Hello,

We make battery toys for a large retail chain. It reopens our price every year, so this has to be a cheap product that leaves us room in those talks. Next season we want a floor toy for children from three: an airliner that drives about, turns itself into a robot and back, and keeps doing so. Plan for 100,000 a year.

As an airliner it must fit our carton, which takes 275 mm in length, 260 mm in span and 145 mm in height. As a robot it should look clearly bigger: at least 180 mm tall and 260 mm wide. With cells it may weigh 500 g.

It should run at 0.2 m/s or more on a hard floor and find its own way out when it meets furniture. One full change, there and back, should take 10 to 15 seconds, with at least 3 seconds as a closed airliner. We want music, and lights in the engines, cockpit and tail. Switched off half way, it must hold its pose.

It runs on AA cells at 4.5 V, draws about 2.2 W, and should play for 3 hours on a set. It is used indoors and dry.

Children will be rough. They lean on the closed toy (allow 50 N), lift it by one wing tip, push it along the floor while pressing on it with 10 N, and hold or force the robot as it moves. None of this may break it, and after being forced it must work again without a parent's help. It must also survive a fall from a low table.

It has to pass EN 71-1 and EN 62115. The cells must be behind a door that needs a tool, and whatever fastens the door must stay on it.

Please send us a design with your reasons.

Regards,
Product manager, toys

The designer's answer:

**What the floor and the child ask**

The toy comes out at about 420 g, 70 g of it cells, so it weighs 4.1 N. About half rests on the driven wheels. The cases that set sizes are:

- Rolling, up to the point of skidding: 2.1 N × friction 0.5 × 9.5 mm wheel radius = 10 mN·m at the axle.
- Pushed by hand with 10 N on the driven wheels: 12.1 × 0.5 × 9.5 = 57 mN·m.
- Lifted by a wing tip: 4.1 N × 107 mm from tip to link pivot = 0.44 N·m, or 0.55 N·m with the wings out.
- Leaned on: 50 N on the roof.
- Rising: about 160 g goes up some 60 mm, or 0.1 J.

**Main choices**

| Question | Chosen | Alternative, and why it loses |
|---|---|---|
| Getting free of furniture | Driven axle in a free turntable | Bumper switch and reversing motor: adds a sensor and a reversing circuit |
| Power for rolling and rising | One motor, two gear branches | Second motor: about 17 g more, with its own driver and leads |
| Raising the body | Racks on toothed legs, constant 9 mm lever | Rod on a 10 mm lever, same 14 mm stroke: at the ends of 89° only 10 × cos 44.5° = 7.1 mm is left, so force rises by a quarter where the body lies flat |
| Moving nose and roof | Four-bar chain driven by the body | A crank for each: more gears, and their timing can slip |
| Spreading the wings | Swinging links | Drawer slides: 12 mm a side would fit, but each needs a slanted slot to turn fore-and-aft motion sideways |

**Finding its own way out**

The main shaft runs down the swivel axis, and its pinion drives a crown gear on the axle. When the wheels are blocked, the pinion walks the turntable round until the toy is free. The turntable carries its load on a face about 2 mm in radius: 2.1 N × 0.2 × 2 mm = 0.8 mN·m of drag. A bearing ring at 15 mm would cost 6 mN·m, all that the pinion's reaction gives (10 / 1.75).

This worm cannot be driven backwards, so the wheels skid when the toy is pushed, and the crown teeth take that. With module 0.7 the tooth force is 57 mN·m / 4.9 mm = 11.6 N, or 34 MPa on a 1.4 mm face (form factor 0.35). With module 0.5, as in the other gears, the same tooth counts would give 66 MPa, about acetal's limit.

**A 205 mm robot from a 130 mm airliner**

The roof hinges at the rear, 80 mm above the floor, and its front end lies 127 mm ahead. Turned up by 83.6° it reaches about 205 mm. The body turns on ankles in the deck, the nose hinges on the body, and the roof props the nose. These links are 75, 60 and 81 mm long. The head hangs under the roof and appears as it rises.

A crank moves a yoke with two racks by 14 mm. On a 9 mm sector radius this turns the legs by 14 / 9 rad = 89°. The crank carries a shaped cam, since a plain eccentric would have no rest. The cam leaves the airliner shut for 105° of each turn.

A rod on the nose moves a slider under the roof, which swings a 42 mm link pair on each side by 70°. Each wing moves out by 42 × (1 − sin 20°) = 27.6 mm. The links are 3.4 × 9 mm acetal. Half of the wing-tip moment twists each to about 8 MPa. On closing, 45° ramps on the deck draw the rear links in and take up the play.

**Letting go before something breaks**

The crank is driven through six dogs with 45° flanks. The spring presses with 23 N, and with about 27 N as the dogs ride out at a mean radius of 4.15 mm. That gives 0.17 N·m at a friction of 0.2, and 0.26 at 0.4. The spring's end drags on the wheel at 3.1 mm and adds 0.02 and 0.03, so the clutch slips at about 0.19 to 0.29 N·m.

Near the cam's dead centres a forced body cannot turn the crank, so the clutch cannot help. Each rack therefore hangs on a yoke peg between two 1.4 mm spring walls, estimated to let go at 35 N. The next stroke clicks it back. At that force a leg tooth sees 35 / (1.5 × 4.8 × 0.3) = 16 MPa, which ABS bears.

**What each axis needs and gets**

| Axis | Needs | Gets |
|---|---|---|
| Drive axle, 35:1 | 10 mN·m | 15 mN·m at 1.1 mN·m from the motor and 40% efficiency, while the lift rests |
| Turntable | 0.8 mN·m, plus up to 2.1 × 0.5 × 12.6 mm = 13 mN·m of wheel scrub until the wheels skid | 6 mN·m |
| Crank, 1944:1 | 14 N × 9 mm, with friction about 0.15 N·m | 0.19 to 0.29 N·m before the clutch slips |
| Racks, both | about 14 N | about 70 N before they let go |

Drive and lift together load the motor with about 0.7 + 0.4 = 1.1 mN·m. With the full 4.5 V at its terminals, a 130-size motor with 13,000 rpm free speed and a stall torque near 4.3 mN·m then runs at about 9,600 rpm. The tangent of the worm's lead angle is 0.5 / 5 = 0.1, below the friction of greased plastic, so it holds the pose.

**Pieces, materials and moulds**

At 100,000 a year every shaped plastic piece is injection moulded. Outer shells are 1.8 mm thick and most inner walls 1.5 mm, with draft on the deep walls. Racks, step gears, rear wing links, pods and wheels are each used twice from one mould.

| Pieces | Material | Process |
|---|---|---|
| Shells, chassis, deck, gearbox, robot, wheels | ABS, for falls | Injection moulding |
| Lenses, exhaust cones, cockpit glazing | SAN, tinted | Moulding in polished steel |
| Gears, crank, racks, yoke, links, slider, turntable | Acetal, for sliding and springing | Injection moulding |
| Worm | PA6, against an acetal wheel | Injection moulding |
| 21 pins, shafts and axles | Steel C10C | Cold heading, knurling |
| Clutch spring | Spring steel | Coiling |
| Four cell contacts | Phosphor bronze | Stamping |
| Sound board | FR4 | Two-layer board |

Bought parts are the motor, speaker, slide switch, four LEDs, three cells and 42 tapping screws.

**Leads and current**

The board drives motor, speaker and lamps from one chip, an 8-bit sound controller with an analogue input and memory for the tunes. Left to itself, a lightly loaded motor would near 13,000 rpm and make a change in 9 s, with only 2.6 s closed. The chip is therefore to pulse the motor, read the voltage it generates between pulses, and hold that to 4.5 × 9,600 / 13,000 = 3.3 V, or 9,600 rpm; this speed control isn't in the model yet. The board latches the motor off after 1.5 s above 0.7 A, until the toy is switched off. Its seven sockets are of four kinds, so a lamp's plug cannot go into the motor's or battery's socket. The 0.9 mm leads of the cockpit and engine lamps pass the roof hinge, and those of the engines follow the rear links to the wings. No wire enters the turntable.

**Building and opening it**

1. Contacts, turntable, speaker, switch, rear wheels and racks go into the chassis.
2. The gearbox is filled and closed on its own, then screwed in, followed by board and deck.
3. The robot's body is pinned to the deck, its sectors timed to the racks.
4. Nose, wings and tail are hung on the roof. This top is held 70 mm up while its lamps are plugged; the slack then lies in the tail.
5. The top is screwed down and the chest pinned.

Parents open only the cell door. Its screw has a neck that stays in the door.

**Against the brief**

| Target | Verdict |
|---|---|
| Carton 275 × 260 × 145 mm | Met: 248 × 236 × 130 mm |
| Robot 180 × 260 mm | Met: about 205 mm tall, 291 mm wide |
| 500 g | Met by estimate: 420 g |
| 0.2 m/s | Met on fresh cells: 9,600 / 35 rpm on 19 mm wheels = 0.27 m/s; worn cells to be tested |
| Gets free by itself | To be tested; hard ABS wheels may grip poorly on polished floors, and would then need treads that grip better, but not beyond the friction of 0.5 for which the gears are sized |
| Change in 10 to 15 s, 3 s closed | Not shown yet: at 9,600 rpm a change takes 1944 / 9,600 × 60 = 12 s, with 12 × 105 / 360 = 3.5 s closed, but the board must first be given its speed control. The closed time falls short only above 11,300 rpm, which leaves 18% for the spread between motors. Below 7,800 rpm, or about 3.9 V at the loaded motor, a change takes over 15 s; the voltage lost in cells, fuse and shunt must be worked out; to be tested on fresh and worn cells |
| Music and lights | Lights met: four lamps. Music met in its parts, the speaker and the board's sound controller; the tunes are still to be chosen |
| Holds its pose | By calculation the worm holds it; to be tested with the grease chosen |
| 4.5 V, 2.2 W, 3 h | Voltage met; 0.5 A × 3 h = 1.5 Ah is near what an AA cell gives at that current, to be tested |
| 50 N on the roof | Two feet under it meet the deck after 0.2 mm, at 54 N / 25 mm² = 2 MPa, or 5 MPa if the roof's front end is pressed (50 × 127 / 52 = 122 N); the shells to be tested |
| Wing-tip lift | Links (8 MPa of shear; acetal bears over 30) and their pins (83 MPa closed, 104 MPa with the wings out; C10C yields near 300) hold by calculation; the wings' screws and the ABS bosses to be tested |
| Pushed with 10 N | The crown teeth hold by calculation, at 34 MPa; the pressed joints to be tested |
| Held or forced | To be tested. If a child cannot restart a latched motor at the switch alone, the latch must reset itself |
| Fall, EN 71-1, EN 62115 | To be tested |
| Door with tool and captive screw | Met as drawn: a cross-head screw, its 2.2 mm thread kept in by the door's 1.8 mm hole; its hold against pulling and further unscrewing to be tested |
| Low price | Not costed; the many moulds weigh on it, and must be priced with the pieces before release |

The weakest point is the clutch. Well greased, it slips only a little above what the lift needs, so grease and spring must be controlled. The wheel branch has no clutch and relies on skidding. Lenses and lamps are cemented in and cannot be replaced singly.

design.py (build123d, millimetres) builds the pieces and their assembly, and ends with product, the parts list, where each made piece names the folder of its shop programs. Its other words: bodies: what moves as one, the first standing still; joins: how the copies of a body hold; joints: a tree, each at 0 in the pose drawn; stops: copies that meet at the end of a range; loops: pins that close a linkage; couples: gears, screws, belts and cables; rolls: how it runs on the floor; springs: their two ends; cables: drawn only; order: each copy with the way it comes from, and how far; show: about six seconds of the product at work; along: threaded on before the wire is fixed; yearly: how many are made in a year; spec: the ratings, loads, sizes and flows of such a product; drives: what moves each axis. Part 1 of 3:

FILE: design.py
"""X points to the nose, y to the left wing, z up."""

import functools
import math
from bisect import bisect
from itertools import accumulate

from build123d import *

# Cabin windows, doors and livery are printed on the smooth shells, and are left off.

WALL, SKIN = 1.5, 1.8  # inner pieces; outer shells
DRAFT = 0.7  # degrees
SEAM = 0.5  # between shells that move
GATE_SINK = 1  # keeps a gate's stub off a thrust face
SCREW_D, SCREW_L, SCREW_HEAD_D = 2.2, 6.5, 4.2  # tapping screws ST2.2
PILOT_D, CLEAR_D, WELL_D, BOSS_D, SPIGOT_D = 1.8, 2.4, 4.8, 4.8, 3.9
SHAFT_D, SHAFT_CHAMFER = 2, 0.3  # knurled steel shafts and pins
LEAD_IN = 0.3  # chamfer of a bore's mouth and of a peg's tip
WORM_BORE, GEAR_BORE, PRESSED_D = 1.9, 1.94, 1.97  # pressed over a knurl: nylon, acetal, ABS
FREE_D, CLOSE_D = 2.2, 2.15  # running; running where it sets a mesh
SHAFT_LENGTHS = {"short_pin": 8, "ankle_pin": 11, "wing_pin": 13, "gear_pin": 17, "link_pin": 18, "gear_shaft": 21.5, "roof_pin": 25, "drive_axle": 29, "cross_pin": 31, "rear_axle": 91}
LED_D, LED_FLANGE_D, LED_BORE = 3, 3.8, 3.05  # T-1 lamps

# Fuselage rows: x, half width, bottom, widest line, top, fullness above and below
FUSELAGE = [
    (-117, 11.5, 10, 38, 71, 3.2, 3), (-112, 18, 10, 38, 75.3, 3.1, 3), (-104, 24.5, 10, 38, 80.2, 3, 3), (-92, 29.5, 10, 38, 84, 2.8, 3),
    (-76, 32.5, 10, 38, 85.5, 2.75, 3), (-50, 34.3, 10, 38, 85.8, 2.75, 3), (-15, 35, 10, 38, 86, 2.75, 3), (20, 35, 10, 38, 86, 2.75, 3),
    (48, 34.2, 11, 40, 84.6, 2.75, 3), (72, 31.7, 14, 43, 80.7, 2.7, 3), (90, 28, 20, 45, 74.6, 2.4, 2.7), (102, 23.8, 26, 46, 68, 2.1, 2.4),
    (110, 19.2, 31, 46, 61.5, 2, 2.2), (116, 13.6, 35.5, 46, 56, 2, 2), (119.6, 7.4, 40.3, 46, 51.5, 2, 2), (121, 1, 45.2, 46, 46.8, 2, 2),
]
SKIRT_Z, SILL_Z = 34, 68.6  # lower edge of nose and side panels; lower edge of the roof
PANEL_REAR = -18.6
PANEL_FRONT = [(79.2, SKIRT_Z - 1), (77.9, 62), (74.6, SILL_Z + 0.2)]  # seam to the nose: x and z, at y = PANEL_SEAM_Y
PANEL_SEAM_Y, PANEL_BEVEL = 29, 0.9  # the seam is bevelled, so that the nose slips inside the opening panel
ROOF_PLAN = [(-43, 14.7, 1), (-31, 14.7), (-27, 37), (73, 37), (73, 13.2), (90.7, 12.6, 2)]
COCKPIT = [[(0.8, 61.3, 0.8), (11.2, 61.3, 0.8), (9.4, 66.5, 0.8), (0.8, 66.5, 0.8)], [(13, 61.2, 0.8), (19.6, 60.8, 0.8), (17.2, 66.2, 0.8), (11.2, 66.4, 0.8)]]
GLAZING_REAR, GLAZING_TOP, GLAZING_LAMP, GLAZING_LAMP_X = 93, 67.6, (0, 59.6), 100
PIP = (-35, 19.4, 79.4)  # the two pips beside the roof's hinge

# Tail
TAIL_END, TAIL_SEAM_Z, TAIL_EDGE_Z = -117, 61, 39.5
TAIL_EDGE = [(-74, TAIL_EDGE_Z), (-81, TAIL_SEAM_Z)]  # where the seam climbs behind the wheel
BELLY = [(TAIL_END, 10, 51.5), (-112, 16.2, 50.8), (-104, 22.6, 50), (-92, 27.9, 48.8), (-80, 30.4, 47.5)]  # x, half width, bottom
TAIL_LENS_D = 14
BELLY_SCREW = (-101, 0)
TAIL_SCREWS = [(-45, 28.2), (-45, -28.2)]
TAIL_POST_Z = 52
FIN = [(-47, 77), (-106.5, 130, 7), (-129.5, 130, 5), (-106.5, 76)]
FIN_HALF, FIN_TAPER = 6.5, 0.04  # half thickness at z = 85, and its loss a millimetre
FIN_TONGUE, TONGUE_HALF, TONGUE_Z = (-90, -68), 6.2, 75  # cemented into a socket of the tail
FIN_PEGS = [(-92, 98), (-112, 120)]
TAILPLANE = [(-73, 24), (-104, 62.5, 14), (-128, 62.5, 4.5), (-111, 9)]
TAILPLANE_T = 8.5
ELEVATOR_LINES = [[(-105.1, 21), (-104.6, 21), (-114.6, 55.5), (-115.1, 55.5)], [(-114.8, 55), (-114.8, 55.5), (-122.2, 53.9), (-122.2, 53.4)], [(-110, 38.5), (-110, 39), (-116.8, 36.7), (-116.8, 36.2)], [(-105.3, 22.4), (-105.3, 22.9), (-112.4, 21.4), (-112.4, 20.9)]]
TAILPLANE_RIBS, RIB_TOP = (-99, -89), 69.15

# Wing rows: y, trailing edge, leading edge, thickness, camber
WING = [
    (35.5, -17, 42, 11.8, 0.42), (45, -18.6, 35.2, 11.2, 0.4), (55, -21.5, 28, 10.4, 0.36), (80, -32, 10, 8.2, 0.28),
    (103, -41.6, -6.6, 6.6, 0.2), (111, -45.5, -15, 6, 0.2), (115.5, -47.5, -25, 5.2, 0.2), (118, -47, -37, 4, 0.2),
]
FOIL = [(1, 0), (0.998, 0.25), (0.99, 0.48), (0.962, 0.68), (0.9, 0.83), (0.79, 0.93), (0.62, 0.98), (0.35, 0.998), (0, 1)]  # share of the half chord, share of the thickness
WING_Z, WING_PITCH, WING_RISE = 42.5, 0.075, 0.05  # the flat underside, and its slopes
FLAP_HINGE, FLAP_ENDS = [(-9.5, 37), (-9.8, 54), (-28.6, 104)], [(-9.8, 41, -17.2, 40.6), (-12.4, 62, -22.5, 59.5), (-21.4, 86, -31.5, 82), (-28.5, 103.5, -39, 100)]
LINE_W, LINE_DEPTH = 0.5, 0.25  # the flaps' and elevators' grooves
WINGLET, WINGLET_TOP = (-46.2, -37, 111.6, 116.3, 2.3), 58.8
WING_COVER_ROOT, WING_COVER_T = 36, 1
WING_ROOT_SCREWS = [(5, 47.5), (24, 45.8)]  # x, z
WING_COVER_SCREWS = [(8, 50), (-14, 85)]
WING_CABLE_Z, WING_CABLE_D = 47, 5.6  # passes the plug of the lamp's lead
POD_Y, POD_Z, POD_OVAL = 71.5, 22, 0.89
POD_WIDEST = 19
POD_REAR = [(-9, 11.5), (-4, 14), (4, 16.3), (12, 17.3), (POD_WIDEST, 17.6)]  # x, half width
POD_FRONT = [(POD_WIDEST, 17.6), (26, 17.35), (33, 16.8)]
POD_SCREW_X, POD_LAMP_X, POD_LAMP_RISE = 21.5, 8, 16.2
PYLON_REAR, PYLON_FRONT, PYLON_HALF, PYLON_TOP = -15, 29.5, 6, 48.8
INTAKE_X, FAN_X, FAN_T, FAN_BLADES = 33.1, 38.1, 1.25, 18
EXHAUST_D, EXHAUST_FLANGE = 15, 2.8

# Chassis
FLOOR_Z, SHELF_Z, RIM_Z = 7.5, 25.4, 27  # underside; top of cell bay and ring; rim under the deck
CHASSIS_FRONT, CHASSIS_REAR = 36.5, -86
CHASSIS_PLAN = [(CHASSIS_FRONT, 33, 1), (PANEL_REAR, 35), (-50, 34.5), (-70, 33.2), (CHASSIS_REAR, 30.6, 7)]
FOOT = [(35, 15), (58, 18, 1), (58, 31.8, 1), (35, 32.4)]
FOOT_TOP, FOOT_TREADS = [(45, 11.8), (59, 8.3)], [(40.5, 12.3), (47.5, 11.6), (53, 10.2)]
SWIVEL_X, RING_D, RING_Z, RING_LIP, RING_CATCH = 27.5, 44, 4.5, 2.5, (20.6, 23.9, -3.5, 3.5, 0.5)
REAR_AXLE_X, REAR_WHEEL_D, REAR_AXLE_D, REAR_WHEEL_Y = -63.5, 41, 2.5, 35.4
REAR_BEARING_D, HUB_BACK, HUB_CAP, TYRE_RIB, HUB_SPOKES, WHEEL_NUTS = 2.75, 10.1, 13.5, (6.5, 7.7), 6, 5
HUB_STEM_END = -1.3  # the stem takes the axle's end thrust and keeps the tyre off the chassis
CELL_D, CELL_L, CELL_PITCH, CELL_Z = 14.3, 50.3, 14.8, 16.5  # IEC R6 (AA)
BAY_FRONT, BAY_REAR, BAY_HALF = 2.3, -53, 22.3
LEAD_GROOVE_Y = 20  # keeps the plus lead under the yoke
DOOR_SCREW, DOOR_SEAT, DOOR_TABS, DOOR_TAB_T, DOOR_FLAT_Y = (-24, -28), 1.9, (-38, -17), 2, -31.5
DOOR_SCREW_L, NECK_D, NECK_L = 8, 1.5, 3  # the captive screw's neck lies in the door
CONTACT_T, CONTACT_R, CONTACT_W, CONTACT_WEB, CONTACT_EAR, CONTACT_EAR_L = 0.3, 0.6, 5, 3, 2, 10.5
CONTACT_BACK, CONTACT_BENDS, CONTACT_FREE = 13.7, [(175, 8), (25, 1.5)], 6  # each bend with the run after it; free, the leaf stands 3.4 mm off the wall
TAB_W, TAB_RISE, TAB_R, TAB_RUN = 3, 0.8, 0.3, 3  # a contact's tab is bent over the bay's wall
CONTACT_LIP, SHROUD = 1.6, 3.65  # ribs beside a contact; those at a plus end keep a reversed cell off its leaf
SPEAKER_AT, SPEAKER_D, SPEAKER_Z = (-69, 0), 28, 10
SWITCH_AT, SWITCH_L, SWITCH_W, SWITCH_H, SWITCH_TRAVEL = (-73, 22), 12.7, 6.9, 8, 4
CLAMP_SCREWS, CLAMP_Z = [(-78, -17), (-59, 16.5)], 17
BOARD_AT, BOARD_L, BOARD_W, BOARD_T, BOARD_Z, BOARD_SCREW = (-55, 0), 30, 42, 1.6, 31, (10, 17)
# Sockets on the board: x, y, pitch. JST XH, PH and ZH, and Molex PicoBlade for the lamps, so that no plug fits where it does harm
SOCKETS = {"battery": (-10.4, 15.6, 2.5), "motor": (1, 16, 2), "speaker": (-11, 0, 1.5), "tail": (-11, -7.5, 1.25), "left": (11, 0.5, 1.25), "cockpit": (11, -5, 1.25), "right": (11, -10.5, 1.25)}
BOARD_CORNER, LEAD_D = 1, 0.9
GEARBOX_SCREWS, DECK_SCREWS, HUMP_SCREW = [(SWIVEL_X, 15), (SWIVEL_X, -15)], [(-35, 19), (-35, -19)], (20.5, 0)
DECK_HALF, DECK_Z, HUMP_Z, DECK_REAR, CHANNEL_Y = 32.4, 35.2, 51, -31, (25, 30.6)
SHIN, DECK_EAR = (23.7, 31.4, 11, 19.5, 1), [(0, 20), (29, 20), (29, 31), (26, 38.3, 3), (13, 38.3, 2), (11, 33.4), (7, 33.4), (0, 38.3)]
HUMP_RIBS, HUMP_NOSE_D, SIDE_LINES = (-6.4, 0, 6.4), 12, (-12, 13.5)
DECK_FRONT, LOUVRE_Y, LOUVRES, LOUVRE_PITCH, LOUVRE_STEP = 34.5, (12.5, 22), 4, 1.5, 0.25
RACK_RIBS = [(-33, 33.9), (-10, 33.8), (14, 32.9)]  # x, and where each meets the wall
BONNET, BONNET_Z, SCOOP_D = [(33, 11.2), (43, 8.5, 1.5)], 32.8, 23  # over the turntable's gear

# Gearing: module 0.5, greased like all pivots. Wheels 16 x 40/32 x 14/8 = 35 to 1; lift 16 x 36/8 x 36/8 x 48/8 = 1944 to 1
MODULE, SHIFT, BACKLASH = 0.5, 0.35, 0.06
CROWN_MODULE, CROWN_R = 0.7, (4.7, 6.1)  # coarser, as it carries the skidding wheels when a child pushes the toy
MESH_IN = 0.1  # the lift's gears stand this much closer, as their load opens the bores' play
PINION_Z, WORM_WHEEL_Z, STEP_Z, CLUTCH_Z, SPUR_Z, MAIN_Z, CROWN_Z = 8, 16, 36, 48, 32, 40, 14
WORM_D, WORM_L, WORM_X = 5, 8, 5.9
GEAR_FACE, PINION_FACE, WORM_WHEEL_FACE, CLUTCH_FACE, DRIVE_PINION_L, PINION_NOSE = 2.5, 5, 4.5, 4, 4, 1.6
GEARBOX_Z, GEARBOX_TOP = 30.6, 49  # underside of its base, top of its cover
GEARBOX_PLAN = [(23, 17.4, 3), (7.5, 17.4), (6.5, 23.1, 1), (-29, 23.1, 2), (-29, -27.6, 10), (-7, -27.6, 8), (5, -19), (23, -17.8, 10)]
COVER_SCREWS = [(19.4, 13.8), (-25.6, -1)]
MOTOR_D, MOTOR_FLATS, MOTOR_L, MOTOR_X = 20.1, 15.1, 25, 3.6  # 130 size
STROKE, JOURNAL_D, CLUTCH_DOGS, SPINDLE_D, SPINDLE_TOP = 14, 11.4, 6, 4.6, 44
CAM_NOSE, CAM_NOSE_D, CAM_HEEL, CAM_HEEL_D = 9, 8, 2.3, 1.6  # the crank's cam leaves the airliner shut for 105 degrees, 3.5 s of each 12
SPRING_D, SPRING_WIRE, CAP_D, CAP_T, CAP_SKIRT, CAP_FLAT = 7, 0.8, 7.4, 1.3, 1, 1.75
DRIVE_WHEEL_D, DRIVE_WHEEL_W, DRIVE_WHEEL_Y, TREAD_RIBS = 19, 4, 10.6, 48
DISC_D, DISC_Z, DISC_SCREWS, CARRIER_TOP, AXLE_RIB = 38, 4, [(14.5, 0), (-14.5, 0)], 21.6, (-7.6, 7.6, 7.8, 9.8)

# Lift: hinges as x, z
ANKLE, CHEST_PIN, NOSE_PIN, ROOF_PIN = (18, 34), (93, 32), (44, 66), (-36, 80)
RACK_MODULE, SECTOR_Z, SECTOR_SHIFT = 1.5, 12, 0.3
RACK_Y, RACK_W, RACK_Z, RACK_ENDS, RACK_TEETH = 28, 5, 17.9, (-40.6, 20), 4
RAIL_W, RAIL_STEP_X, RAIL_Z = 1.5, -3, 20  # each rack rides on a rail, which runs in its groove from the step on
PEG_HALF, PEG_FLAT, DETENT_L, DETENT_WALL, DETENT_LIFT = 1.7, 0.8, 35, 1.4, 0.7  # lets a rack go at about 35 N, a third of what a leg's tooth bears
LEG_Y, LEG_STOP_X = (25.4, 29.2), 5.55
YOKE_Z, YOKE_HALF, YOKE_RAIL, YOKE_END, YOKE_TAIL, YOKE_TAIL_HALF, YOKE_GUIDE = (25.6, 28), 6.5, 10.5, 30.2, 37, 3.5, (-50, -34)
LEG = [(17, 41.6), (24, 46.5, 8), (35, 46.5, 10), (49, 37.5, 6), (65, 36.5, 2), (66, 28.5, 2), (57, 24.3, 4), (45, 26.5, 3), (35, 38.5, 5), (27, 37.5, 3), (24.5, 31)]
LEG_RECESS = [(25, 44.4, 3), (34.5, 44.6, 8), (48, 35.8), (63, 34.6, 1), (63.8, 29.6, 1), (56.8, 26.5, 3), (46.2, 28.4, 2), (36, 40.5, 6), (25, 39.5, 1)]
LEG_PEGS, LEG_PEG_D = (52.5, 61), 4
TORSO_PLAN = [(58, 6), (47.5, 12, 2), (47.5, 25.3, 2), (65, 25.3, 3), (72, 12), (77, 11), (83, 13.1), (100, 13.1, 3)]
TORSO_SCREWS = [(57, 16), (57, -16), (80, 0)]
SHOULDER_Y, NOSE_SCREW, NOSE_FLANGE_X = (13.4, 15.6), (8.5, 50), 101
SHOULDER = [(37.6, 74, 2.5), (39.5, 62.5, 3), (79, 35), (84, 24.5, 6), (95, 20.6, 8), (103.6, 23.6, 3), (104.4, 33.3), (NOSE_FLANGE_X, 36), (NOSE_FLANGE_X, 54.5), (90, 54.5), (82, 48, 6), (45, 74, 3)]
CHEEK = [(80.4, 33.2), (84.3, 24.8, 6), (95, 20.9, 8), (103.3, 23.8, 3), (104, 33.2)]
HEAD_PLAN = [(55, 5, 1), (63, 5), (65, 9), (70, 11.4, 2), (84, 11.4, 3), (89.5, 6, 2)]
HEAD_Z, HEAD_TOP, HEAD_SCREW, HEAD_PEG = 62, 70.5, (79, 0), (68, 0)
ARM = [
    (-16, 52, 2), (-8, 52, 2), (-6.5, 53.2), (-5, 51.8), (6.5, 51.8), (9, 45, 2), (19, 45.4), (24, 47.6), (39, 47.6), (43, 46.5, 2), (57, 47.5, 3),
    (57, 60.2, 3), (46.5, 60.2, 2), (46.5, 53.2), (23, 53.2), (21, 52), (13, 52), (11, 60.2, 2), (-16, 60.2, 2),
]
ARM_Y, ARM_SCREWS = (25.3, 29.6), [(-2.5, 56), (51.5, 51.5)]
HINGE_SCREWS, HINGE_BLOCK_Z = [(-51, 7), (-51, -7)], 68

# Wing links, under the roof
LINK_X, LINK_Y, LINK_Z, LINK_W, LINK_T, LINK_L, LINK_ANGLE, LINK_SWING = (-22, 2), 10.6, 56.6, 3.4, 9, 42, 20, 70
LINK_PIN_D, LINK_PIN_Z, LINK_HUB_D, LINK_EYE_D = 3, 55, 6.4, 5.4
LEVER_PEG_D, LEVER_TAIL, FORK_HALF = 3, 7.2, 10.5
LUG_Z, LUG_HALF, PANEL_RIB, WING_PIN_Z = (53.6, 67.8), 4.2, 1.2, 54.7  # the side panels' forks
PANEL_PADS, CRADLE_AT, CRADLE_RAMP = (-6, 22), 18, 45  # a closed panel leans on the deck, and a ramp on the deck draws its rear link in
NOSE_CRANK, NOSE_CRANK_ANGLE = 5.65, 120
LINK_COVER_SCREWS = [(-12, 0), (16, 0)]
LEAD_EYES, FRONT_EYE, LEAD_SLIT = {"left": (-29, 8), "cockpit": (-29, -3), "right": (-29, -8)}, (26, -3), 1.1  # the lamps' leads are laid into slit eyes of the link cover


def toward(at, length, angle):
    return at[0] + length * math.cos(math.radians(angle)), at[1] + length * math.sin(math.radians(angle))


INSIDE_Z = FLOOR_Z + WALL
BASE_Z = GEARBOX_Z + WALL
REAR_AXLE_Z, DRIVE_AXLE_Z = REAR_WHEEL_D / 2, DRIVE_WHEEL_D / 2
SWIVEL = (SWIVEL_X, 0)
WORM_WHEEL_AT = toward(SWIVEL, MODULE * (SPUR_Z + MAIN_Z) / 2, 165)
FIRST_GEAR_AT = toward(WORM_WHEEL_AT, MODULE * (STEP_Z + PINION_Z) / 2 - MESH_IN, 270)
SECOND_GEAR_AT = toward(FIRST_GEAR_AT, MODULE * (STEP_Z + PINION_Z) / 2 - MESH_IN, 195)
CRANK_AT = toward(SECOND_GEAR_AT, MODULE * (CLUTCH_Z + PINION_Z) / 2 - MESH_IN, 195)
MOTOR_Y, MOTOR_Z = WORM_WHEEL_AT[1] + (MODULE * WORM_WHEEL_Z + WORM_D) / 2, BASE_Z + MOTOR_FLATS / 2 + 0.05
GEAR_Z = BASE_Z + 0.2  # underside of the clutch wheel and of the second gear
YOKE_X, CAM_REACH = CRANK_AT[0] - STROKE / 2, CAM_NOSE + CAM_NOSE_D / 2
SECTOR_R = RACK_MODULE * SECTOR_Z / 2
LINK_ENDS = [toward((x, LINK_Y), LINK_L, LINK_ANGLE) for x in LINK_X]
TAIL_ANGLE = 270 - LINK_SWING / 2
LEVER_PIN = toward((LINK_X[1], LINK_Y), LEVER_TAIL, TAIL_ANGLE)
SLIDER_Z, SLIDER_STROKE = LINK_Z + LINK_T + 0.3, 2 * (LINK_X[1] - LEVER_PIN[0])
CRANK_ROD = toward(NOSE_PIN, NOSE_CRANK, NOSE_CRANK_ANGLE)
LINK_COVER_Z = (LINK_PIN_Z, LINK_PIN_Z + WALL)
LINK_PIVOTS = [(x, side * LINK_Y) for x in LINK_X for side in (1, -1)]
ROOF_BORES = [(ROOF_PIN, 12, 9, FREE_D), (NOSE_PIN, SHOULDER_Y[1] + 2.9, SHOULDER_Y[1] - 0.2, PRESSED_D)]  # place, y of mouth and end, diameter
ANKLE_BORE, HINGE_BORE = (ANKLE, DECK_HALF - 0.1, 20, PRESSED_D), (ROOF_PIN, 9.2, 5, PRESSED_D)
WING_CABLE = (LINK_ENDS[0][0], WING_CABLE_Z)
RACK_LINE = ANKLE[1] - SECTOR_R - SECTOR_SHIFT * RACK_MODULE
RACK_ROOT = RACK_LINE - 1.25 * RACK_MODULE
WORM_WHEEL_HUB = GEAR_Z - MOTOR_Z + WORM_WHEEL_FACE / 2
CRANK_DISC = YOKE_Z[1] + 0.3 - GEAR_Z
SPRING_L = SPINDLE_TOP - CAP_SKIRT - GEAR_Z - CLUTCH_FACE
PINION_FOOT, SPUR_FOOT = DRIVE_AXLE_Z + CROWN_R[0] - 0.8, SHELF_Z + 0.6
CROWN_Y = CROWN_MODULE * (PINION_Z / 2 + SHIFT + 1.15)  # of its teeth's roots
POD_SEAT = POD_REAR[-1][1] * POD_OVAL - 1.9  # of the pod's screw
END_CONTACTS, BRIDGES = [(BAY_FRONT, CELL_PITCH), (BAY_REAR, -CELL_PITCH)], [(BAY_FRONT, -CELL_PITCH / 2), (BAY_REAR, CELL_PITCH / 2)]
TAB_L = TAB_RISE + (TAB_R + CONTACT_T / 2) * math.pi / 2 + TAB_RUN
BOARD_SCREWS = [(BOARD_AT[0] + BOARD_SCREW[0], side * BOARD_SCREW[1]) for side in (1, -1)]
ADD, CUT, KEEP = Mode.ADD, Mode.SUBTRACT, Mode.INTERSECT


# ---------------------------------------------------------------- moulded features
def spot(u, v, h, along="z"):
    """The point u, v of a sketch at height h along an axis: x, y for z; x, z for y; y, z for x."""
    return Vector(*{"z": (u, v, h), "y": (u, h, v), "x": (h, u, v)}[along])


def rect(u0, u1, v0, v1, r=0):
    return [(u0, v0, r), (u1, v0, r), (u1, v1, r), (u0, v1, r)]


def flipped(corners):
    return [(c[0], -c[1], *c[2:]) for c in reversed(corners)]


def whole(half):
    """An outline that is symmetric about the centre line, from its left half."""
    return half + flipped(half)


def outline(corners, place, inset=0, least=0.25):
    """The closed wire through corners (u, v) or (u, v, radius), moved inward by inset."""
    points = [Vector(*c[:2]) for c in corners]
    hand = math.copysign(1, sum(a.cross(b).Z for a, b in zip(points, points[1:] + points[:1])))
    bends = []
    for k, (corner, p) in enumerate(zip(corners, points)):
        a, b = (p - points[k - 1]).normalized(), (points[(k + 1) % len(points)] - p).normalized()
        p = p + Vector(-a.Y - b.Y, a.X + b.X) * (hand * inset / (1 + a.dot(b)))
        if len(corner) > 2 and corner[2]:
            turn = math.atan2(a.cross(b).Z, a.dot(b))
            r = max(corner[2] - inset * math.copysign(1, turn * hand), least)
            run = r * math.tan(abs(turn) / 2)
            bends.append([p - a * run, p + (b - a).normalized() * (r / math.cos(turn / 2) - r), p + b * run])
        else:
            bends.append([p])
    bends = [[place(p.X, p.Y) for p in bend] for bend in bends]
    edges = []
    for bend, following in zip(bends, bends[1:] + bends[:1]):
        edges += [Edge.make_three_point_arc(*bend)] if len(bend) > 1 else []
        edges.append(Edge.make_line(bend[-1], following[0]))
    return Wire(edges)


def drawn(wire, way, draft):
    """A flat wire extruded along way; it narrows by its draft."""
    solid = Solid.extrude(Face(wire), way)
    sides = [f for f in solid.faces() if abs(f.normal_at().dot(way)) < 1e-6]
    return solid.draft(sides, Plane(wire @ 0, z_dir=way), draft) if draft else solid


def slab(corners, h0, h1, along="z", inset=0, draft=DRAFT):
    """An outline extruded from h0 to h1."""
    least = 0.25 + abs(h1 - h0) * math.tan(math.radians(draft))
    return drawn(outline(corners, lambda u, v: spot(u, v, h0, along), inset, least), spot(0, 0, h1 - h0, along), draft)


def rod(at, h0, h1, d, along="z", draft=DRAFT):
    """A round pin, d across at h0, that narrows toward h1."""
    plane = Plane(spot(*at, h0, along), z_dir=spot(0, 0, h1 - h0, along))
    tip = d / 2 - abs(h1 - h0) * math.tan(math.radians(draft))
    return Solid.make_cone(d / 2, tip, abs(h1 - h0), plane) if draft else Solid.make_cylinder(d / 2, abs(h1 - h0), plane)


def cushion(corners, base, top, edge, along="z", inset=0):
    """An outline raised from base to top with an edge that rounds over by edge. base and top are heights, or planes given as functions of u and v."""
    base, top = (h if callable(h) else lambda u, v, h=h: h for h in (base, top))
    wires = []
    for angle in (4, 22, 40, 58, 76):
        rise = (math.sin(math.radians(angle)) - math.sin(math.radians(4))) / (math.sin(math.radians(76)) - math.sin(math.radians(4)))
        flat = outline(corners, Vector, inset + edge * (math.cos(math.radians(4)) - math.cos(math.radians(angle))) / 0.75)
        lifted = lambda p: spot(p.X, p.Y, base(p.X, p.Y) + rise * (top(p.X, p.Y) - base(p.X, p.Y)), along)
        wires.append(Wire([Edge.make_line(lifted(e @ 0), lifted(e @ 1)) if e.geom_type == GeomType.LINE else Edge.make_three_point_arc(*(lifted(e @ t) for t in (0, 0.5, 1))) for e in flat.edges()]))
    return Solid.make_loft(wires)


def pad(corners, h0, h1, along="z", inset=0, draft=DRAFT, mode=ADD, both=False):
    """Extrudes an outline onto the piece; both: its mirror image across the centre line too."""
    add([slab(c, h0, h1, along, inset, draft) for c in ([corners, flipped(corners)] if both else [corners])], mode=mode)


def pocket(corners, h0, h1, along="z", inset=0, draft=DRAFT, both=False):
    pad(corners, h0, h1, along, inset, draft, CUT, both)


def bosses(places, h0, h1, d=BOSS_D, along="z", draft=DRAFT):
    """Round posts from h0 to h1, d across at their tips."""
    add([rod(at, h0, h1, d + 2 * abs(h1 - h0) * math.tan(math.radians(draft)), along, draft) for at in places])


def holes(places, h0, h1, d, along="z", draft=0):
    add([rod(at, h0, h1, d, along, draft) for at in places], mode=CUT)


def bore(at, h0, h1, d, along="z"):
    """The room for a shaft that goes in at h0, with its lead-in."""
    return rod(at, h0, h1, d, along, 0) + rod(at, h0, h0 + math.copysign(LEAD_IN, h1 - h0), d + 2 * LEAD_IN, along, 45)


def bores(places, h0, h1, d, along="z"):
    add([bore(at, h0, h1, d, along) for at in places], mode=CUT)


def side_bores(at, mouth, end, d):
    """A bore along y on each side, which its pin enters from outside."""
    add([bore(at, side * mouth, side * end, d, "y") for side in (1, -1)], mode=CUT)


def pegs(places, h0, h1, d, along="z"):
    """Straight pins from h0 to h1 with a lead-in at their tips."""
    neck = h1 - math.copysign(LEAD_IN, h1 - h0)
    add([rod(at, h0, neck, d, along, 0) + rod(at, neck, h1, d, along, 45) for at in places])


def pilots(places, h0, h1, along="z"):
    """Holes in which tapping screws cut their own thread."""
    holes(places, h0, h1, PILOT_D, along, 0.6)


def even(rows, count, sizes):
    """Rows at even steps, on curves that pass through the given ones and never overshoot them."""
    steps = [math.hypot(b[0] - a[0], 2 * max(abs(b[k] - a[k]) for k in sizes)) for a, b in zip(rows, rows[1:])]
    rates = [[(v - u) / h for u, v in zip(a, b)] for a, b, h in zip(rows, rows[1:], steps)]
    slopes = [rates[0], *([2 * p * q / (p + q) if p * q > 0 else 0 for p, q in zip(a, b)] for a, b in zip(rates, rates[1:])), rates[-1]]
    ends, out = [0, *accumulate(steps)], []
    for i in range(count):
        s = i * ends[-1] / (count - 1)
        k = min(bisect(ends, s) - 1, len(steps) - 1)
        t, h = (s - ends[k]) / steps[k], steps[k]
        out.append([(1 + 2 * t) * (1 - t) ** 2 * a + t * (1 - t) ** 2 * h * p + t * t * (3 - 2 * t) * b + t * t * (t - 1) * h * q for a, b, p, q in zip(rows[k], rows[k + 1], slopes[k], slopes[k + 1])])
    return out


def slopes_of(rows, k):
    near = [(rows[max(i - 1, 0)], rows[min(i + 1, len(rows) - 1)]) for i in range(len(rows))]
    return [(b[k] - a[k]) / (b[0] - a[0]) for a, b in near]


def spread(points, count):
    """count + 1 points at even steps along a fine polyline."""
    run = [0, *accumulate((b - a).length for a, b in zip(points, points[1:]))]
    spots = [(bisect(run, s := run[-1] * k / count) - 1, s) for k in range(1, count)]
    return [points[0], *(points[i] + (points[i + 1] - points[i]) * ((s - run[i]) / (run[i + 1] - run[i])) for i, s in spots), points[-1]]


def power(value, n):
    return math.copysign(abs(value) ** (2 / n), value) if abs(value) > 1e-9 else 0


def arch(points, count):
    """An open curve through a fine polyline, closed by its chord."""
    points = spread(points, count)
    return Wire([Edge.make_spline(points, parameters=list(range(count + 1))), Edge.make_line(points[-1], points[0])])


# ---------------------------------------------------------------- the skin
def fuselage_section(x, half, bottom, mid, top, above, below):
    fine = []
    for k in range(241):
        side, up = math.sin(k * math.pi / 120), -math.cos(k * math.pi / 120)
        n, high = (above, top - mid) if up > 0 else (below, mid - bottom)
        z = high * power(up, n)
        fine.append(Vector(x, (half - 0.0175 * z) * power(side, n), mid + z))  # the sides lean in by a degree
    return Wire([Edge.make_spline(spread(fine, 28)[:-1], periodic=True, parameters=list(range(29)))])


@functools.cache
def fuselage(wall=0):
    """The fuselage as one solid, or the room inside a wall."""
    rows = even(FUSELAGE, 36, (1, 4))
    inner = []
    for row, *slopes in zip(rows, *(slopes_of(rows, k) for k in (1, 2, 4))):
        dx = wall * (1 if row is rows[0] else math.sin(math.atan(slopes[0])))
        half, bottom, top = (row[k] + slope * dx + way * wall * math.hypot(1, slope) for k, slope, way in zip((1, 2, 4), slopes, (-1, 1, -1)))
        if wall < 0.5 or row is not rows[-1]:
            inner.append((row[0] + dx, half, bottom, row[3], top, *row[5:]))
    return Solid.make_loft([fuselage_section(*row) for row in inner])


@functools.cache
def belly(wall=0):
    """The underside of the tail cone; its room runs past the seam."""
    rows, wires = even(BELLY, 9, (1,)), []
    for row, slope in zip(rows, slopes_of(rows, 1)):
        dx, top = wall * (1 if row is rows[0] else 0.5), TAIL_SEAM_Z + 0.3 * bool(wall)
        half, deep = row[1] + slope * dx - wall * math.hypot(1, slope), top - row[2] - wall
        turns = [k * math.pi / 120 for k in range(121)]
        wires.append(arch([Vector(row[0] + dx, half * power(math.cos(t), 2.3) * (1 - 0.04 * math.sin(t)), top - deep * power(math.sin(t), 2.3)) for t in turns], 14))
    return Solid.make_loft(wires)


def wing_base(x, y):
    return WING_Z - WING_PITCH * x + WING_RISE * (y - WING[0][0])


def wing_section(y, rear, front, thick, camber, wall=0, sink=0):
    points = []
    for u, rise in [(-u, rise) for u, rise in FOIL] + FOIL[-2::-1]:
        x = (front + rear) / 2 + u * ((front - rear) / 2 - 0.6 * rise)
        points.append(Vector(x, y, wing_base(x, y) - sink + rise * (thick * (1 - camber * (u - 0.1) ** 2) - wall + sink)))
    return Wire([Edge.make_spline(points, parameters=list(range(len(points)))), Edge.make_line(points[-1], points[0])])


@functools.cache
def wing_body(wall=0):
    """The left wing as one solid, or the room inside it, which runs past the root and the underside."""
    rows = even(WING, 22, (1, 2))
    if not wall:
        return Solid.make_loft([wing_section(*row) for row in rows])
    inner = [(y - (k == 0), rear + wall * math.hypot(1, a), front - wall * math.hypot(1, b), thick, camber) for k, ((y, rear, front, thick, camber), a, b) in enumerate(zip(rows, slopes_of(rows, 1), slopes_of(rows, 2))) if y < WING[-1][0] - wall]
    return Solid.make_loft([wing_section(*row, wall, 0.4) for row in inner])


def oval(rows, ruled=False):
    """A pod's oval barrel along x through rows of x and half width."""
    return Solid.make_loft([Wire([Edge.make_ellipse(half, half * POD_OVAL, Plane.YZ.offset(x))]) for x, half in rows], ruled)


@functools.cache
def pod_body(grow=0):
    return oval([(x - grow * (x < 0), half + grow) for x, half in POD_REAR]) + oval([(x, half + grow) for x, half in POD_FRONT])


# ---------------------------------------------------------------- shells
def roof_plan(grow=0, low=SILL_Z):
    return slab(whole(ROOF_PLAN), low, 95, inset=-grow, draft=0)


def panel_zone(grow=0, side=1):
    """What a side panel takes of the fuselage; its front edge is bevelled."""
    corners = [(x + grow, z) for x, z in PANEL_FRONT]
    corners += [(-60, corners[-1][1]), (-60, corners[0][1])]
    start = 16 - PANEL_SEAM_Y
    face = Face(outline(corners, lambda x, z: Vector(x + start * PANEL_BEVEL, 16 * side, z)))
    return Solid.extrude(face, Vector(26 * PANEL_BEVEL, 26 * side, 0))


def under_tail():
    """All that lies below and ahead of the tail shell's lower edge."""
    corners = [(-130, TAIL_SEAM_Z), *TAIL_EDGE[::-1], (PANEL_REAR - SEAM, TAIL_EDGE_Z), (PANEL_REAR - SEAM - 0.6, 95), (130, 95), (130, 0), (-130, 0)]
    return slab(corners, -45, 45, "y", draft=0)


def under_nose():
    """All that lies below the nose's skirt, or behind it."""
    rear = ROOF_PLAN[3][0] - 4
    return slab([(-130, 0), (125, 0), (125, SKIRT_Z - 0.6), (rear, SKIRT_Z), (rear, 110), (-130, 110)], -60, 60, "y", draft=0)


def make_nose():
    with BuildPart() as nose:
        add(fuselage())
        add(under_nose(), mode=CUT)
        add(fuselage(SKIN) - [rod((side * NOSE_SCREW[0], NOSE_SCREW[1]), 120, NOSE_FLANGE_X, BOSS_D + 0.3, "x") for side in (1, -1)], mode=CUT)
        add([roof_plan(SEAM, SILL_Z - 0.3), panel_zone(SEAM), panel_zone(SEAM, -1)], mode=CUT)
        for pane in COCKPIT:
            add([slab([(side * c[0], *c[1:]) for c in pane], 92, 116, "x", -0.15, 0.6) for side in (1, -1)], mode=CUT)
        pilots([(side * NOSE_SCREW[0], NOSE_SCREW[1]) for side in (1, -1)], NOSE_FLANGE_X, NOSE_FLANGE_X + 10, "x")
    return nose.part


def make_glazing():
    with BuildPart() as glazing:
        add(fuselage(SKIN + 0.05))
        pad([(-19, 57, 1), (19, 57, 1), (21, 60), (17.5, GLAZING_TOP, 1), (-17.5, GLAZING_TOP, 1), (-21, 60)], GLAZING_REAR, 118, "x", draft=0, mode=KEEP)
        for pane in COCKPIT:  # four panes stand in the nose's windows
            add([fuselage(0.3) & slab([(side * c[0], *c[1:]) for c in pane], GLAZING_REAR + 0.5, 116, "x", -0.02, 0.6) for side in (1, -1)])
        add(fuselage(SKIN + 1.25) - rod(GLAZING_LAMP, 116, GLAZING_LAMP_X + 1, 5.2, "x"), mode=CUT)  # with the lamp's socket
        holes([GLAZING_LAMP], GLAZING_LAMP_X, GLAZING_LAMP_X + 5.6, LED_BORE, "x")
    return glazing.part


def make_roof():
    with BuildPart() as roof:
        with BuildPart(mode=Mode.PRIVATE) as room:  # what hangs inside
            add(fuselage(SKIN))
            pocket(rect(ROOF_PIN[0] - 2.9, ROOF_PIN[0] + 2.9, 9.3, 12), 86, ROOF_PIN[1] - 2.6, both=True)
            pocket(rect(NOSE_PIN[0] - 3.5, NOSE_PIN[0] + 3.5, SHOULDER_Y[1] + 0.2, SHOULDER_Y[1] + 3.1), 86, NOSE_PIN[1] - 3, both=True)
            holes(LINK_PIVOTS, 86, SLIDER_Z - 0.1, LINK_HUB_D + 0.4, draft=0.6)
            pocket(rect(*LINK_X, LINK_Y - 0.7, LINK_Y + 0.7), 86, SILL_Z + 1.5, draft=0.5, both=True)  # a frame of ribs braces the links' bosses
            pocket(rect(LINK_X[0] - 0.7, LINK_X[0] + 0.7, -34, 34), 86, SILL_Z + 1.5, draft=0.5)
            holes(LINK_COVER_SCREWS, 87, LINK_COVER_Z[1], BOSS_D + 0.3, draft=0.6)
            holes([HEAD_SCREW, HEAD_PEG], 84, HEAD_TOP, BOSS_D + 0.2, draft=DRAFT)
            for x, half in ((LINK_X[1], 34), (28, 8)):  # these two hold the slider down, across its whole width
                pocket(rect(x - 0.7, x + 0.7, -half, half), 86, SLIDER_Z + 2.4, draft=0.5)
        add(fuselage())
        add(roof_plan(0, 50), mode=KEEP)
        pad([(-50, 50), (50, 50), (50, SILL_Z), (-50, SILL_Z)], -50, 100, "x", draft=0, mode=CUT)
        pad(rect(-26, 50, -20, 20), 55, SILL_Z + 1, draft=0)  # for what hangs below the sill
        add(room.part, mode=CUT)
        bores(LINK_PIVOTS, SLIDER_Z - 0.1, LINK_PIN_Z + SHAFT_LENGTHS["link_pin"], LINK_PIN_D - SHAFT_D + PRESSED_D)
        holes(LINK_PIVOTS, SLIDER_Z, SLIDER_Z + 4.4, LINK_PIN_D + 0.05, draft=0.5)  # eases the core out; the knurl stands prouder than this
        holes(LINK_PIVOTS, SLIDER_Z, 82.5, LINK_PIN_D - 0.4, draft=DRAFT)  # the pins stop on the step
        pilots(LINK_COVER_SCREWS, LINK_COVER_Z[1], LINK_COVER_Z[1] + 10)
        pilots([HEAD_SCREW], HEAD_TOP, 76.8)
        holes([HEAD_PEG], HEAD_TOP, 77.2, 2.2, draft=0.5)
        for pin in ROOF_BORES:
            side_bores(*pin)
        add([rod(ROOF_PIN, side * ROOF_PLAN[0][1], side * 30, 12.1, "y", 0) for side in (1, -1)], mode=CUT)  # swings past the tail's edge
    return roof.part


@functools.cache
def fin_body(wall=0):
    return cushion(FIN, -0.2 * bool(wall), lambda x, z: FIN_HALF - FIN_TAPER * (z - 85) - wall, 4.2 - wall, "y", wall)


def fin_half(pegged):
    """The left half of the fin, with pegs or with their sockets."""
    tongue = rect(*FIN_TONGUE, TONGUE_Z, 88)  # hollow, and closed by a web at each end
    webs = [slab(rect(x - 0.3 * way, x + WALL * way, TONGUE_Z, 92), 9, -1, "y") for x, way in zip(FIN_TONGUE, (1, -1))]
    with BuildPart() as fin:
        add(fin_body())
        add(fuselage(-0.1), mode=CUT)
        pad(tongue, 0, TONGUE_HALF, "y")
        add(fin_body(SKIN) - [*webs, *(rod(at, 9, 0, 4.3, "y") for at in FIN_PEGS)], mode=CUT)
        pocket(tongue, 0, TONGUE_HALF - SKIN, "y", inset=WALL + 0.05)
        if pegged:
            pegs(FIN_PEGS, 0, -2.5, 2, "y")
        else:
            bores(FIN_PEGS, 0, 3, 2.1, "y")
    return fin.part


def make_fin_left():
    return fin_half(True)


def make_fin_right():
    return mirror(fin_half(False), Plane.XZ)


def rib_notches():
    """Where the tailplanes' ribs pass the tail's wall."""
    return [slab(rect(x - 1.4, x + 1.4, 15 * side, 35 * side), TAIL_SEAM_Z - 1, RIB_TOP + 0.05, draft=3) for x in TAILPLANE_RIBS for side in (1, -1)]


def tail_lens_hole():
    return rod((0, TAIL_SEAM_Z), TAIL_END - 1, TAIL_END + 3, TAIL_LENS_D + 0.1, "x", 0)


def tongue_room():
    """What the roof's tongue sweeps as it opens."""
    return rod(ROOF_PIN, -ROOF_PLAN[0][1], ROOF_PLAN[0][1], 18.9, "y", 0) & slab(rect(-50, -40, -20, 20), 81, 90, draft=0)


def make_tail():
    with BuildPart() as tail:
        add(fuselage())
        with Locations(PIP, (PIP[0], -PIP[1], PIP[2])):
            Sphere(3)
        posts = [rod(at, 90, TAIL_POST_Z, BOSS_D + 0.6, draft=0.5) for at in TAIL_SCREWS]
        posts += [rod(at, 90, HINGE_BLOCK_Z + 2, BOSS_D + 0.3) for at in HINGE_SCREWS] + [rod(BELLY_SCREW, 90, TAIL_SEAM_Z + 0.05, BOSS_D + 0.4, draft=0.6)]
        socket = rect(*FIN_TONGUE, -TONGUE_HALF, TONGUE_HALF)  # for the fin, with a rib across the shell at each end
        ribs = [slab(rect(x + 0.3 * way, x + 1.6 * way, -30, 30), 86, TONGUE_Z + 1, draft=0.5) for x, way in zip(FIN_TONGUE, (-1, 1))]
        add(fuselage(SKIN) - [*posts, *ribs, slab(socket, 86, TONGUE_Z, inset=-1.7, draft=0.5)], mode=CUT)
        add([under_tail(), roof_plan(SEAM + 0.2, SILL_Z - 0.4)], mode=CUT)
        add(tongue_room(), mode=CUT)
        pilots(TAIL_SCREWS, TAIL_POST_Z, TAIL_POST_Z + 10)
        pilots(HINGE_SCREWS, HINGE_BLOCK_Z + 2, HINGE_BLOCK_Z + 12)
        pilots([BELLY_SCREW], TAIL_SEAM_Z, TAIL_SEAM_Z + 10)
        pocket(socket, 86, TONGUE_Z, inset=-0.17, draft=0.5)
        add(rib_notches(), mode=CUT)
        add(tail_lens_hole(), mode=CUT)
    return tail.part


def make_belly():
    with BuildPart() as part:
        add(belly())
        add(belly(SKIN) - rod(BELLY_SCREW, 45, TAIL_SEAM_Z, 7.8), mode=CUT)
        pocket(whole(CHASSIS_PLAN), FLOOR_Z, 70, inset=-0.15, draft=0.5)
        holes([BELLY_SCREW], 45, TAIL_SEAM_Z - WALL, WELL_D + 0.3, draft=DRAFT)
        holes([BELLY_SCREW], 55, 65, CLEAR_D)
        add(tail_lens_hole(), mode=CUT)
    return part.part


def make_tail_lens():
    r = TAIL_LENS_D / 2
    with BuildPart() as lens:  # z points aft from the tail's end
        with BuildSketch(Plane.XZ):
            with BuildLine():
                Polyline((r, 1.2), (r, -SKIN - 0.05), (r + 0.5, -SKIN - 0.05), (r + 0.5, -3), (r - 1.3, -3), (r - 1.35, 0.4))
                ThreePointArc((r - 1.35, 0.4), (4, 1.5), (2.5, 2))
                Polyline((2.5, 2), (2.4, -3), (LED_BORE / 2, -3), (LED_BORE / 2, 2.3), (0, 2.3), (0, 3.6))  # the lamp's socket
                ThreePointArc((0, 3.6), (3.8, 3), (r, 1.2))
            make_face()
        revolve(axis=Axis.Z)
    return lens.part


def tailplane_body(wall=0):
    return cushion(TAILPLANE, TAIL_SEAM_Z - 0.2 * bool(wall), lambda x, y: TAIL_SEAM_Z + TAILPLANE_T - wall - 0.02 * (y - 25), 3 - wall, inset=wall)


@functools.cache
def make_tailplane_left():
    with BuildPart() as plane:
        add(tailplane_body())
        add(tailplane_body(SKIN), mode=CUT)
        add(fuselage(-0.1), mode=CUT)
        for x, y in zip(TAILPLANE_RIBS, (18.5, 22)):  # ribs, glued into the tail's wall
            add(slab([(x - 0.8, y), (x + 0.8, y), (x + 0.8, 37), (x - 0.8, 37)], RIB_TOP, TAIL_SEAM_Z))
        add([slab(line, 62, 75, draft=0) - tailplane_body(LINE_DEPTH) for line in ELEVATOR_LINES], mode=CUT)
    return plane.part


def make_tailplane_right():
    return mirror(make_tailplane_left(), Plane.XZ)


@functools.cache
def make_panel_left():
    root = WING[0]
    with BuildPart() as panel:
        add(fuselage())
        add(panel_zone(), mode=KEEP)
        pad(rect(PANEL_REAR, 90, SKIRT_Z, SILL_Z - 0.3), 15, 45, "y", draft=0, mode=KEEP)
        add(Solid.extrude(Face(wing_section(root[0] + 1.6, root[1] - 1.5, root[2] + 1.6, root[3], root[4], -1.6, 1.4)), (0, -4.5, 0)))  # collar round the wing's root
        fittings = [rod(at, 36, 32.4, 6, "y") for at in WING_ROOT_SCREWS] + [rod(at, 36, ARM_Y[0] + WALL, BOSS_D + 0.1, "y") for at in ARM_SCREWS]
        for x, y in LINK_ENDS:  # a fork for each link, whose sides run down to the wing's root as ribs
            fittings += [slab(rect(x - LUG_HALF, x + LUG_HALF, *lug), 36, y - 3.2, "y", draft=0.5) for lug in ((LUG_Z[0], LINK_Z - 0.05), (LINK_Z + LINK_T + 0.05, LUG_Z[1]))]
            for rib in (x - LUG_HALF, x + LUG_HALF - PANEL_RIB):
                fittings += [slab(rect(rib, rib + PANEL_RIB, low, LUG_Z[1]), 36, reach, "y", draft=0.5) for low, reach in ((WING_CABLE_Z + 0.5, ARM_Y[0] + SKIN), (WING_Z - 2, CHANNEL_Y[1]))]
        fittings += [slab(rect(x - 3, x + 3, SKIRT_Z + 0.5, SKIRT_Z + 3), 36, DECK_HALF, "y") for x in PANEL_PADS]
        add(fuselage(SKIN) - fittings, mode=CUT)
        add(Solid.extrude(Face(wing_section(root[0], root[1] - 0.35, root[2] + 0.2, root[3], root[4], -0.25, 0.15)), (0, 3, 0)), mode=CUT)
        holes(WING_ROOT_SCREWS, 30, 38, CLEAR_D, "y")
        pilots(ARM_SCREWS, ARM_Y[0] + WALL, ARM_Y[0] + SCREW_L + 0.5, "y")
        holes([WING_CABLE], 30, 38, WING_CABLE_D, "y")
        for x, y in LINK_ENDS:  # the forks' lead-ins
            pocket(rect(x - 6, x + 6, LINK_Z - 0.8, LINK_Z + LINK_T + 0.8), y - 3.2, y - 2.4, "y", draft=45)
        bores(LINK_ENDS, LUG_Z[1], WING_PIN_Z, PRESSED_D)
    return panel.part


def make_panel_right():
    return mirror(make_panel_left(), Plane.XZ)


def pylon_plan():
    return [(PYLON_REAR, POD_Y - PYLON_HALF, 3), (PYLON_FRONT, POD_Y - PYLON_HALF, 5.5), (PYLON_FRONT, POD_Y + PYLON_HALF, 5.5), (PYLON_REAR, POD_Y + PYLON_HALF, 3)]


def cover_seat(at):
    return wing_base(*at) + 1.2


@functools.cache
def make_wing_left():
    pod = Pos(0, POD_Y, POD_Z) * pod_body(0.1)
    lines = [[*FLAP_HINGE, *((x - LINE_W - 0.1, y) for x, y in FLAP_HINGE[::-1])]] + [[(a, b), (a, b + LINE_W), (c, d + LINE_W), (c, d)] for a, b, c, d in FLAP_ENDS]
    with BuildPart() as wing:
        add(wing_body())
        add([slab(line, 44, 60, draft=0) - Pos(0, 0, -LINE_DEPTH) * wing_body() for line in lines], mode=CUT)
        add(cushion(pylon_plan(), wing_base, PYLON_TOP, 2.6) + (cushion(pylon_plan(), wing_base, POD_Z + EXHAUST_D / 2 + 0.2, 0.7) - pod))
        add(cushion(rect(*WINGLET), 51.5, lambda x, y: WINGLET_TOP - 0.3 * (x + 45), 1.7))
        well = slab(pylon_plan(), 28, 60, inset=1.6)
        inside = [slab(pylon_plan(), 60, 35, inset=-0.3) - well]
        inside += [slab(rect(x - 2.4, x + 2.4, 33, 42.5), 56, z - 2.3) for x, z in WING_ROOT_SCREWS] + [rod(at, 56, cover_seat(at), BOSS_D + 0.3) for at in WING_COVER_SCREWS]
        add(wing_body(SKIN) - inside, mode=CUT)
        add(well.split(Plane.XY.offset(PYLON_TOP - 1.7), Keep.BOTTOM) - rod((POD_SCREW_X, POD_Y), 52, 27, BOSS_D + 0.3), mode=CUT)
        pocket(rect(-2, 2, POD_Y - 8, POD_Y - 3), 28, 48)  # the lamp's wires
        pilots([(POD_SCREW_X, POD_Y)], 37, PYLON_TOP - 1.6)
        holes(WING_ROOT_SCREWS, 34, 42.6, PILOT_D, "y")
        for at in WING_COVER_SCREWS:
            pilots([at], cover_seat(at), cover_seat(at) + 5.5)
    return wing.part


def make_wing_right():
    return mirror(make_wing_left(), Plane.XZ)


@functools.cache
def make_wing_cover_left():
    rear = [(r[1] + 2.9, r[0]) for r in WING[1:-2]]
    front = [(r[2] - 3.8, r[0]) for r in WING[-3:3:-1]]
    side = PYLON_HALF + 0.5
    corners = [(-14.4, WING_COVER_ROOT), *rear, (-43.2, 112.8), (-24, 112.8), *front, (8.4, POD_Y + side), (PYLON_REAR - 0.6, POD_Y + side, 3.4), (PYLON_REAR - 0.6, POD_Y - side, 3.4), (17.7, POD_Y - side), (25, 55), (38.8, WING_COVER_ROOT)]
    with BuildPart() as cover:
        add(Solid.extrude(Face(outline(corners, lambda x, y: Vector(x, y, wing_base(x, y)))), (0, 0, WING_COVER_T)))
        for at in WING_COVER_SCREWS:
            holes([at], cover_seat(at) - 3, cover_seat(at) + 1, 5)
            bosses([at], cover_seat(at) - 1.5, cover_seat(at), 6, draft=0)
        holes(WING_COVER_SCREWS, 35, 55, CLEAR_D)
    return cover.part


def make_wing_cover_right():
    return mirror(make_wing_cover_left(), Plane.XZ)


def make_pod():
    with BuildPart() as pod:
        add(pod_body())
        add(oval([(-7.5, 10.4), (-3, 12.7), (4, 14.5), (12, 15), (34, 15.4)], True), mode=CUT)
        holes([(0, 0)], -10, -6, EXHAUST_D + 0.1, "x")
        holes([(POD_SCREW_X, 0)], -20, POD_SEAT, WELL_D)  # the driver's way, and the head's seat
        holes([(POD_SCREW_X, 0)], 10, 20, CLEAR_D)
        holes([(POD_LAMP_X, 0)], 10, 20, LED_BORE)
    return pod.part

def make_intake():
    with BuildPart() as intake:
        add(oval([(INTAKE_X, 16.6), (36, 16.3), (39, 15.6), (40.5, 14.8), (41, 14)]))
        add(oval([(30.5, 15.2), (INTAKE_X, 15.3)]))  # spigot
        add([oval([(30, 13.8), (39.4, 13.6)]), oval([(39, 12.6), (41.5, 12.8)])], mode=CUT)
    return intake.part


def make_fan_lens():
    with BuildPart() as lens:
        add(oval([(FAN_X, 13.55), (FAN_X + FAN_T, 13.55)]))
        with Locations(Location((FAN_X + FAN_T, 0, 0), (0, 90, 0))):
            with PolarLocations(0, FAN_BLADES):
                add(slab([(2.4, -0.35), (10.9, 1.2), (10.8, 2.5), (2.4, 0.25)], 0, 0.5, draft=0))  # fan blades
            Cone(3.2, 1.4, 2.2, align=(Align.CENTER, Align.CENTER, Align.MIN))  # spinner
    return lens.part


def make_exhaust():
    r = EXHAUST_D / 2
    with BuildPart() as exhaust:  # z points aft from the pod's end
        with BuildSketch(Plane.XZ):
            with BuildLine():
                Polyline((r + 0.9, -EXHAUST_FLANGE), (r + 0.9, -1.55), (r, -1.55), (r, 0), (r - 1.2, 6), (4.6, 6.3), (1.6, 13), (0, 13), (0, 11.7), (0.8, 11.7), (3.7, 5.1), (r - 2.3, 4.8), (r - 1.3, 0), (r - 1.2, -EXHAUST_FLANGE), close=True)
            make_face()
        revolve(axis=Axis.Z)
    return exhaust.part


# ---------------------------------------------------------------- chassis
def door_plan():
    x, y = DOOR_SCREW
    rear, front, half = BAY_REAR - 0.9, BAY_FRONT + 0.9, BAY_HALF + 1.2
    return [(front, -half, 1), (front, half, 1), (rear, half, 1), (rear, -half, 1), (x - 4.2, -half), (x - 4.2, y - 4.2, 4), (x + 4.2, y - 4.2, 4), (x + 4.2, -half)]


def contact_seat(x, y, spread):
    """On the bay's end wall at x: two slotted ribs that take the ears of the contact at y, and the way for its tab."""
    inward, roof = -math.copysign(1, x), SHELF_Z - WALL
    edge, foot = CONTACT_W / 2, roof - CONTACT_EAR_L
    for side in (1, -1):
        cell = y + side * spread
        proud = SHROUD if (x == BAY_FRONT) == (cell != 0) else CONTACT_LIP  # the outer cells have their plus ends forward
        ramp = slab([(x - inward, foot), (x + (CONTACT_LIP - 0.2) * inward, foot), (x + 6 * inward, roof), (x - inward, roof)], -25, 25, "y", draft=0)
        add(slab(rect(x - 0.5 * inward, x + proud * inward, cell + side * (edge + 0.4), cell + side * (edge + CONTACT_EAR + 1.5)), roof, foot, draft=0.5) & ramp)
        pocket(rect(x - 0.75 * inward, x + 0.55 * inward, cell + side * (edge - 1), cell + side * (edge + CONTACT_EAR + 0.25)), INSIDE_Z, roof, draft=0.5)
    pocket(rect(x, x + inward, y - TAB_W / 2 - 0.1, y + TAB_W / 2 + 0.1), roof, SHELF_Z, draft=0)
    pocket(rect(x, x - 2.2 * inward, y - TAB_W / 2 - 0.1, y + TAB_W / 2 + 0.1), SHELF_Z, roof + TAB_RISE, draft=0)
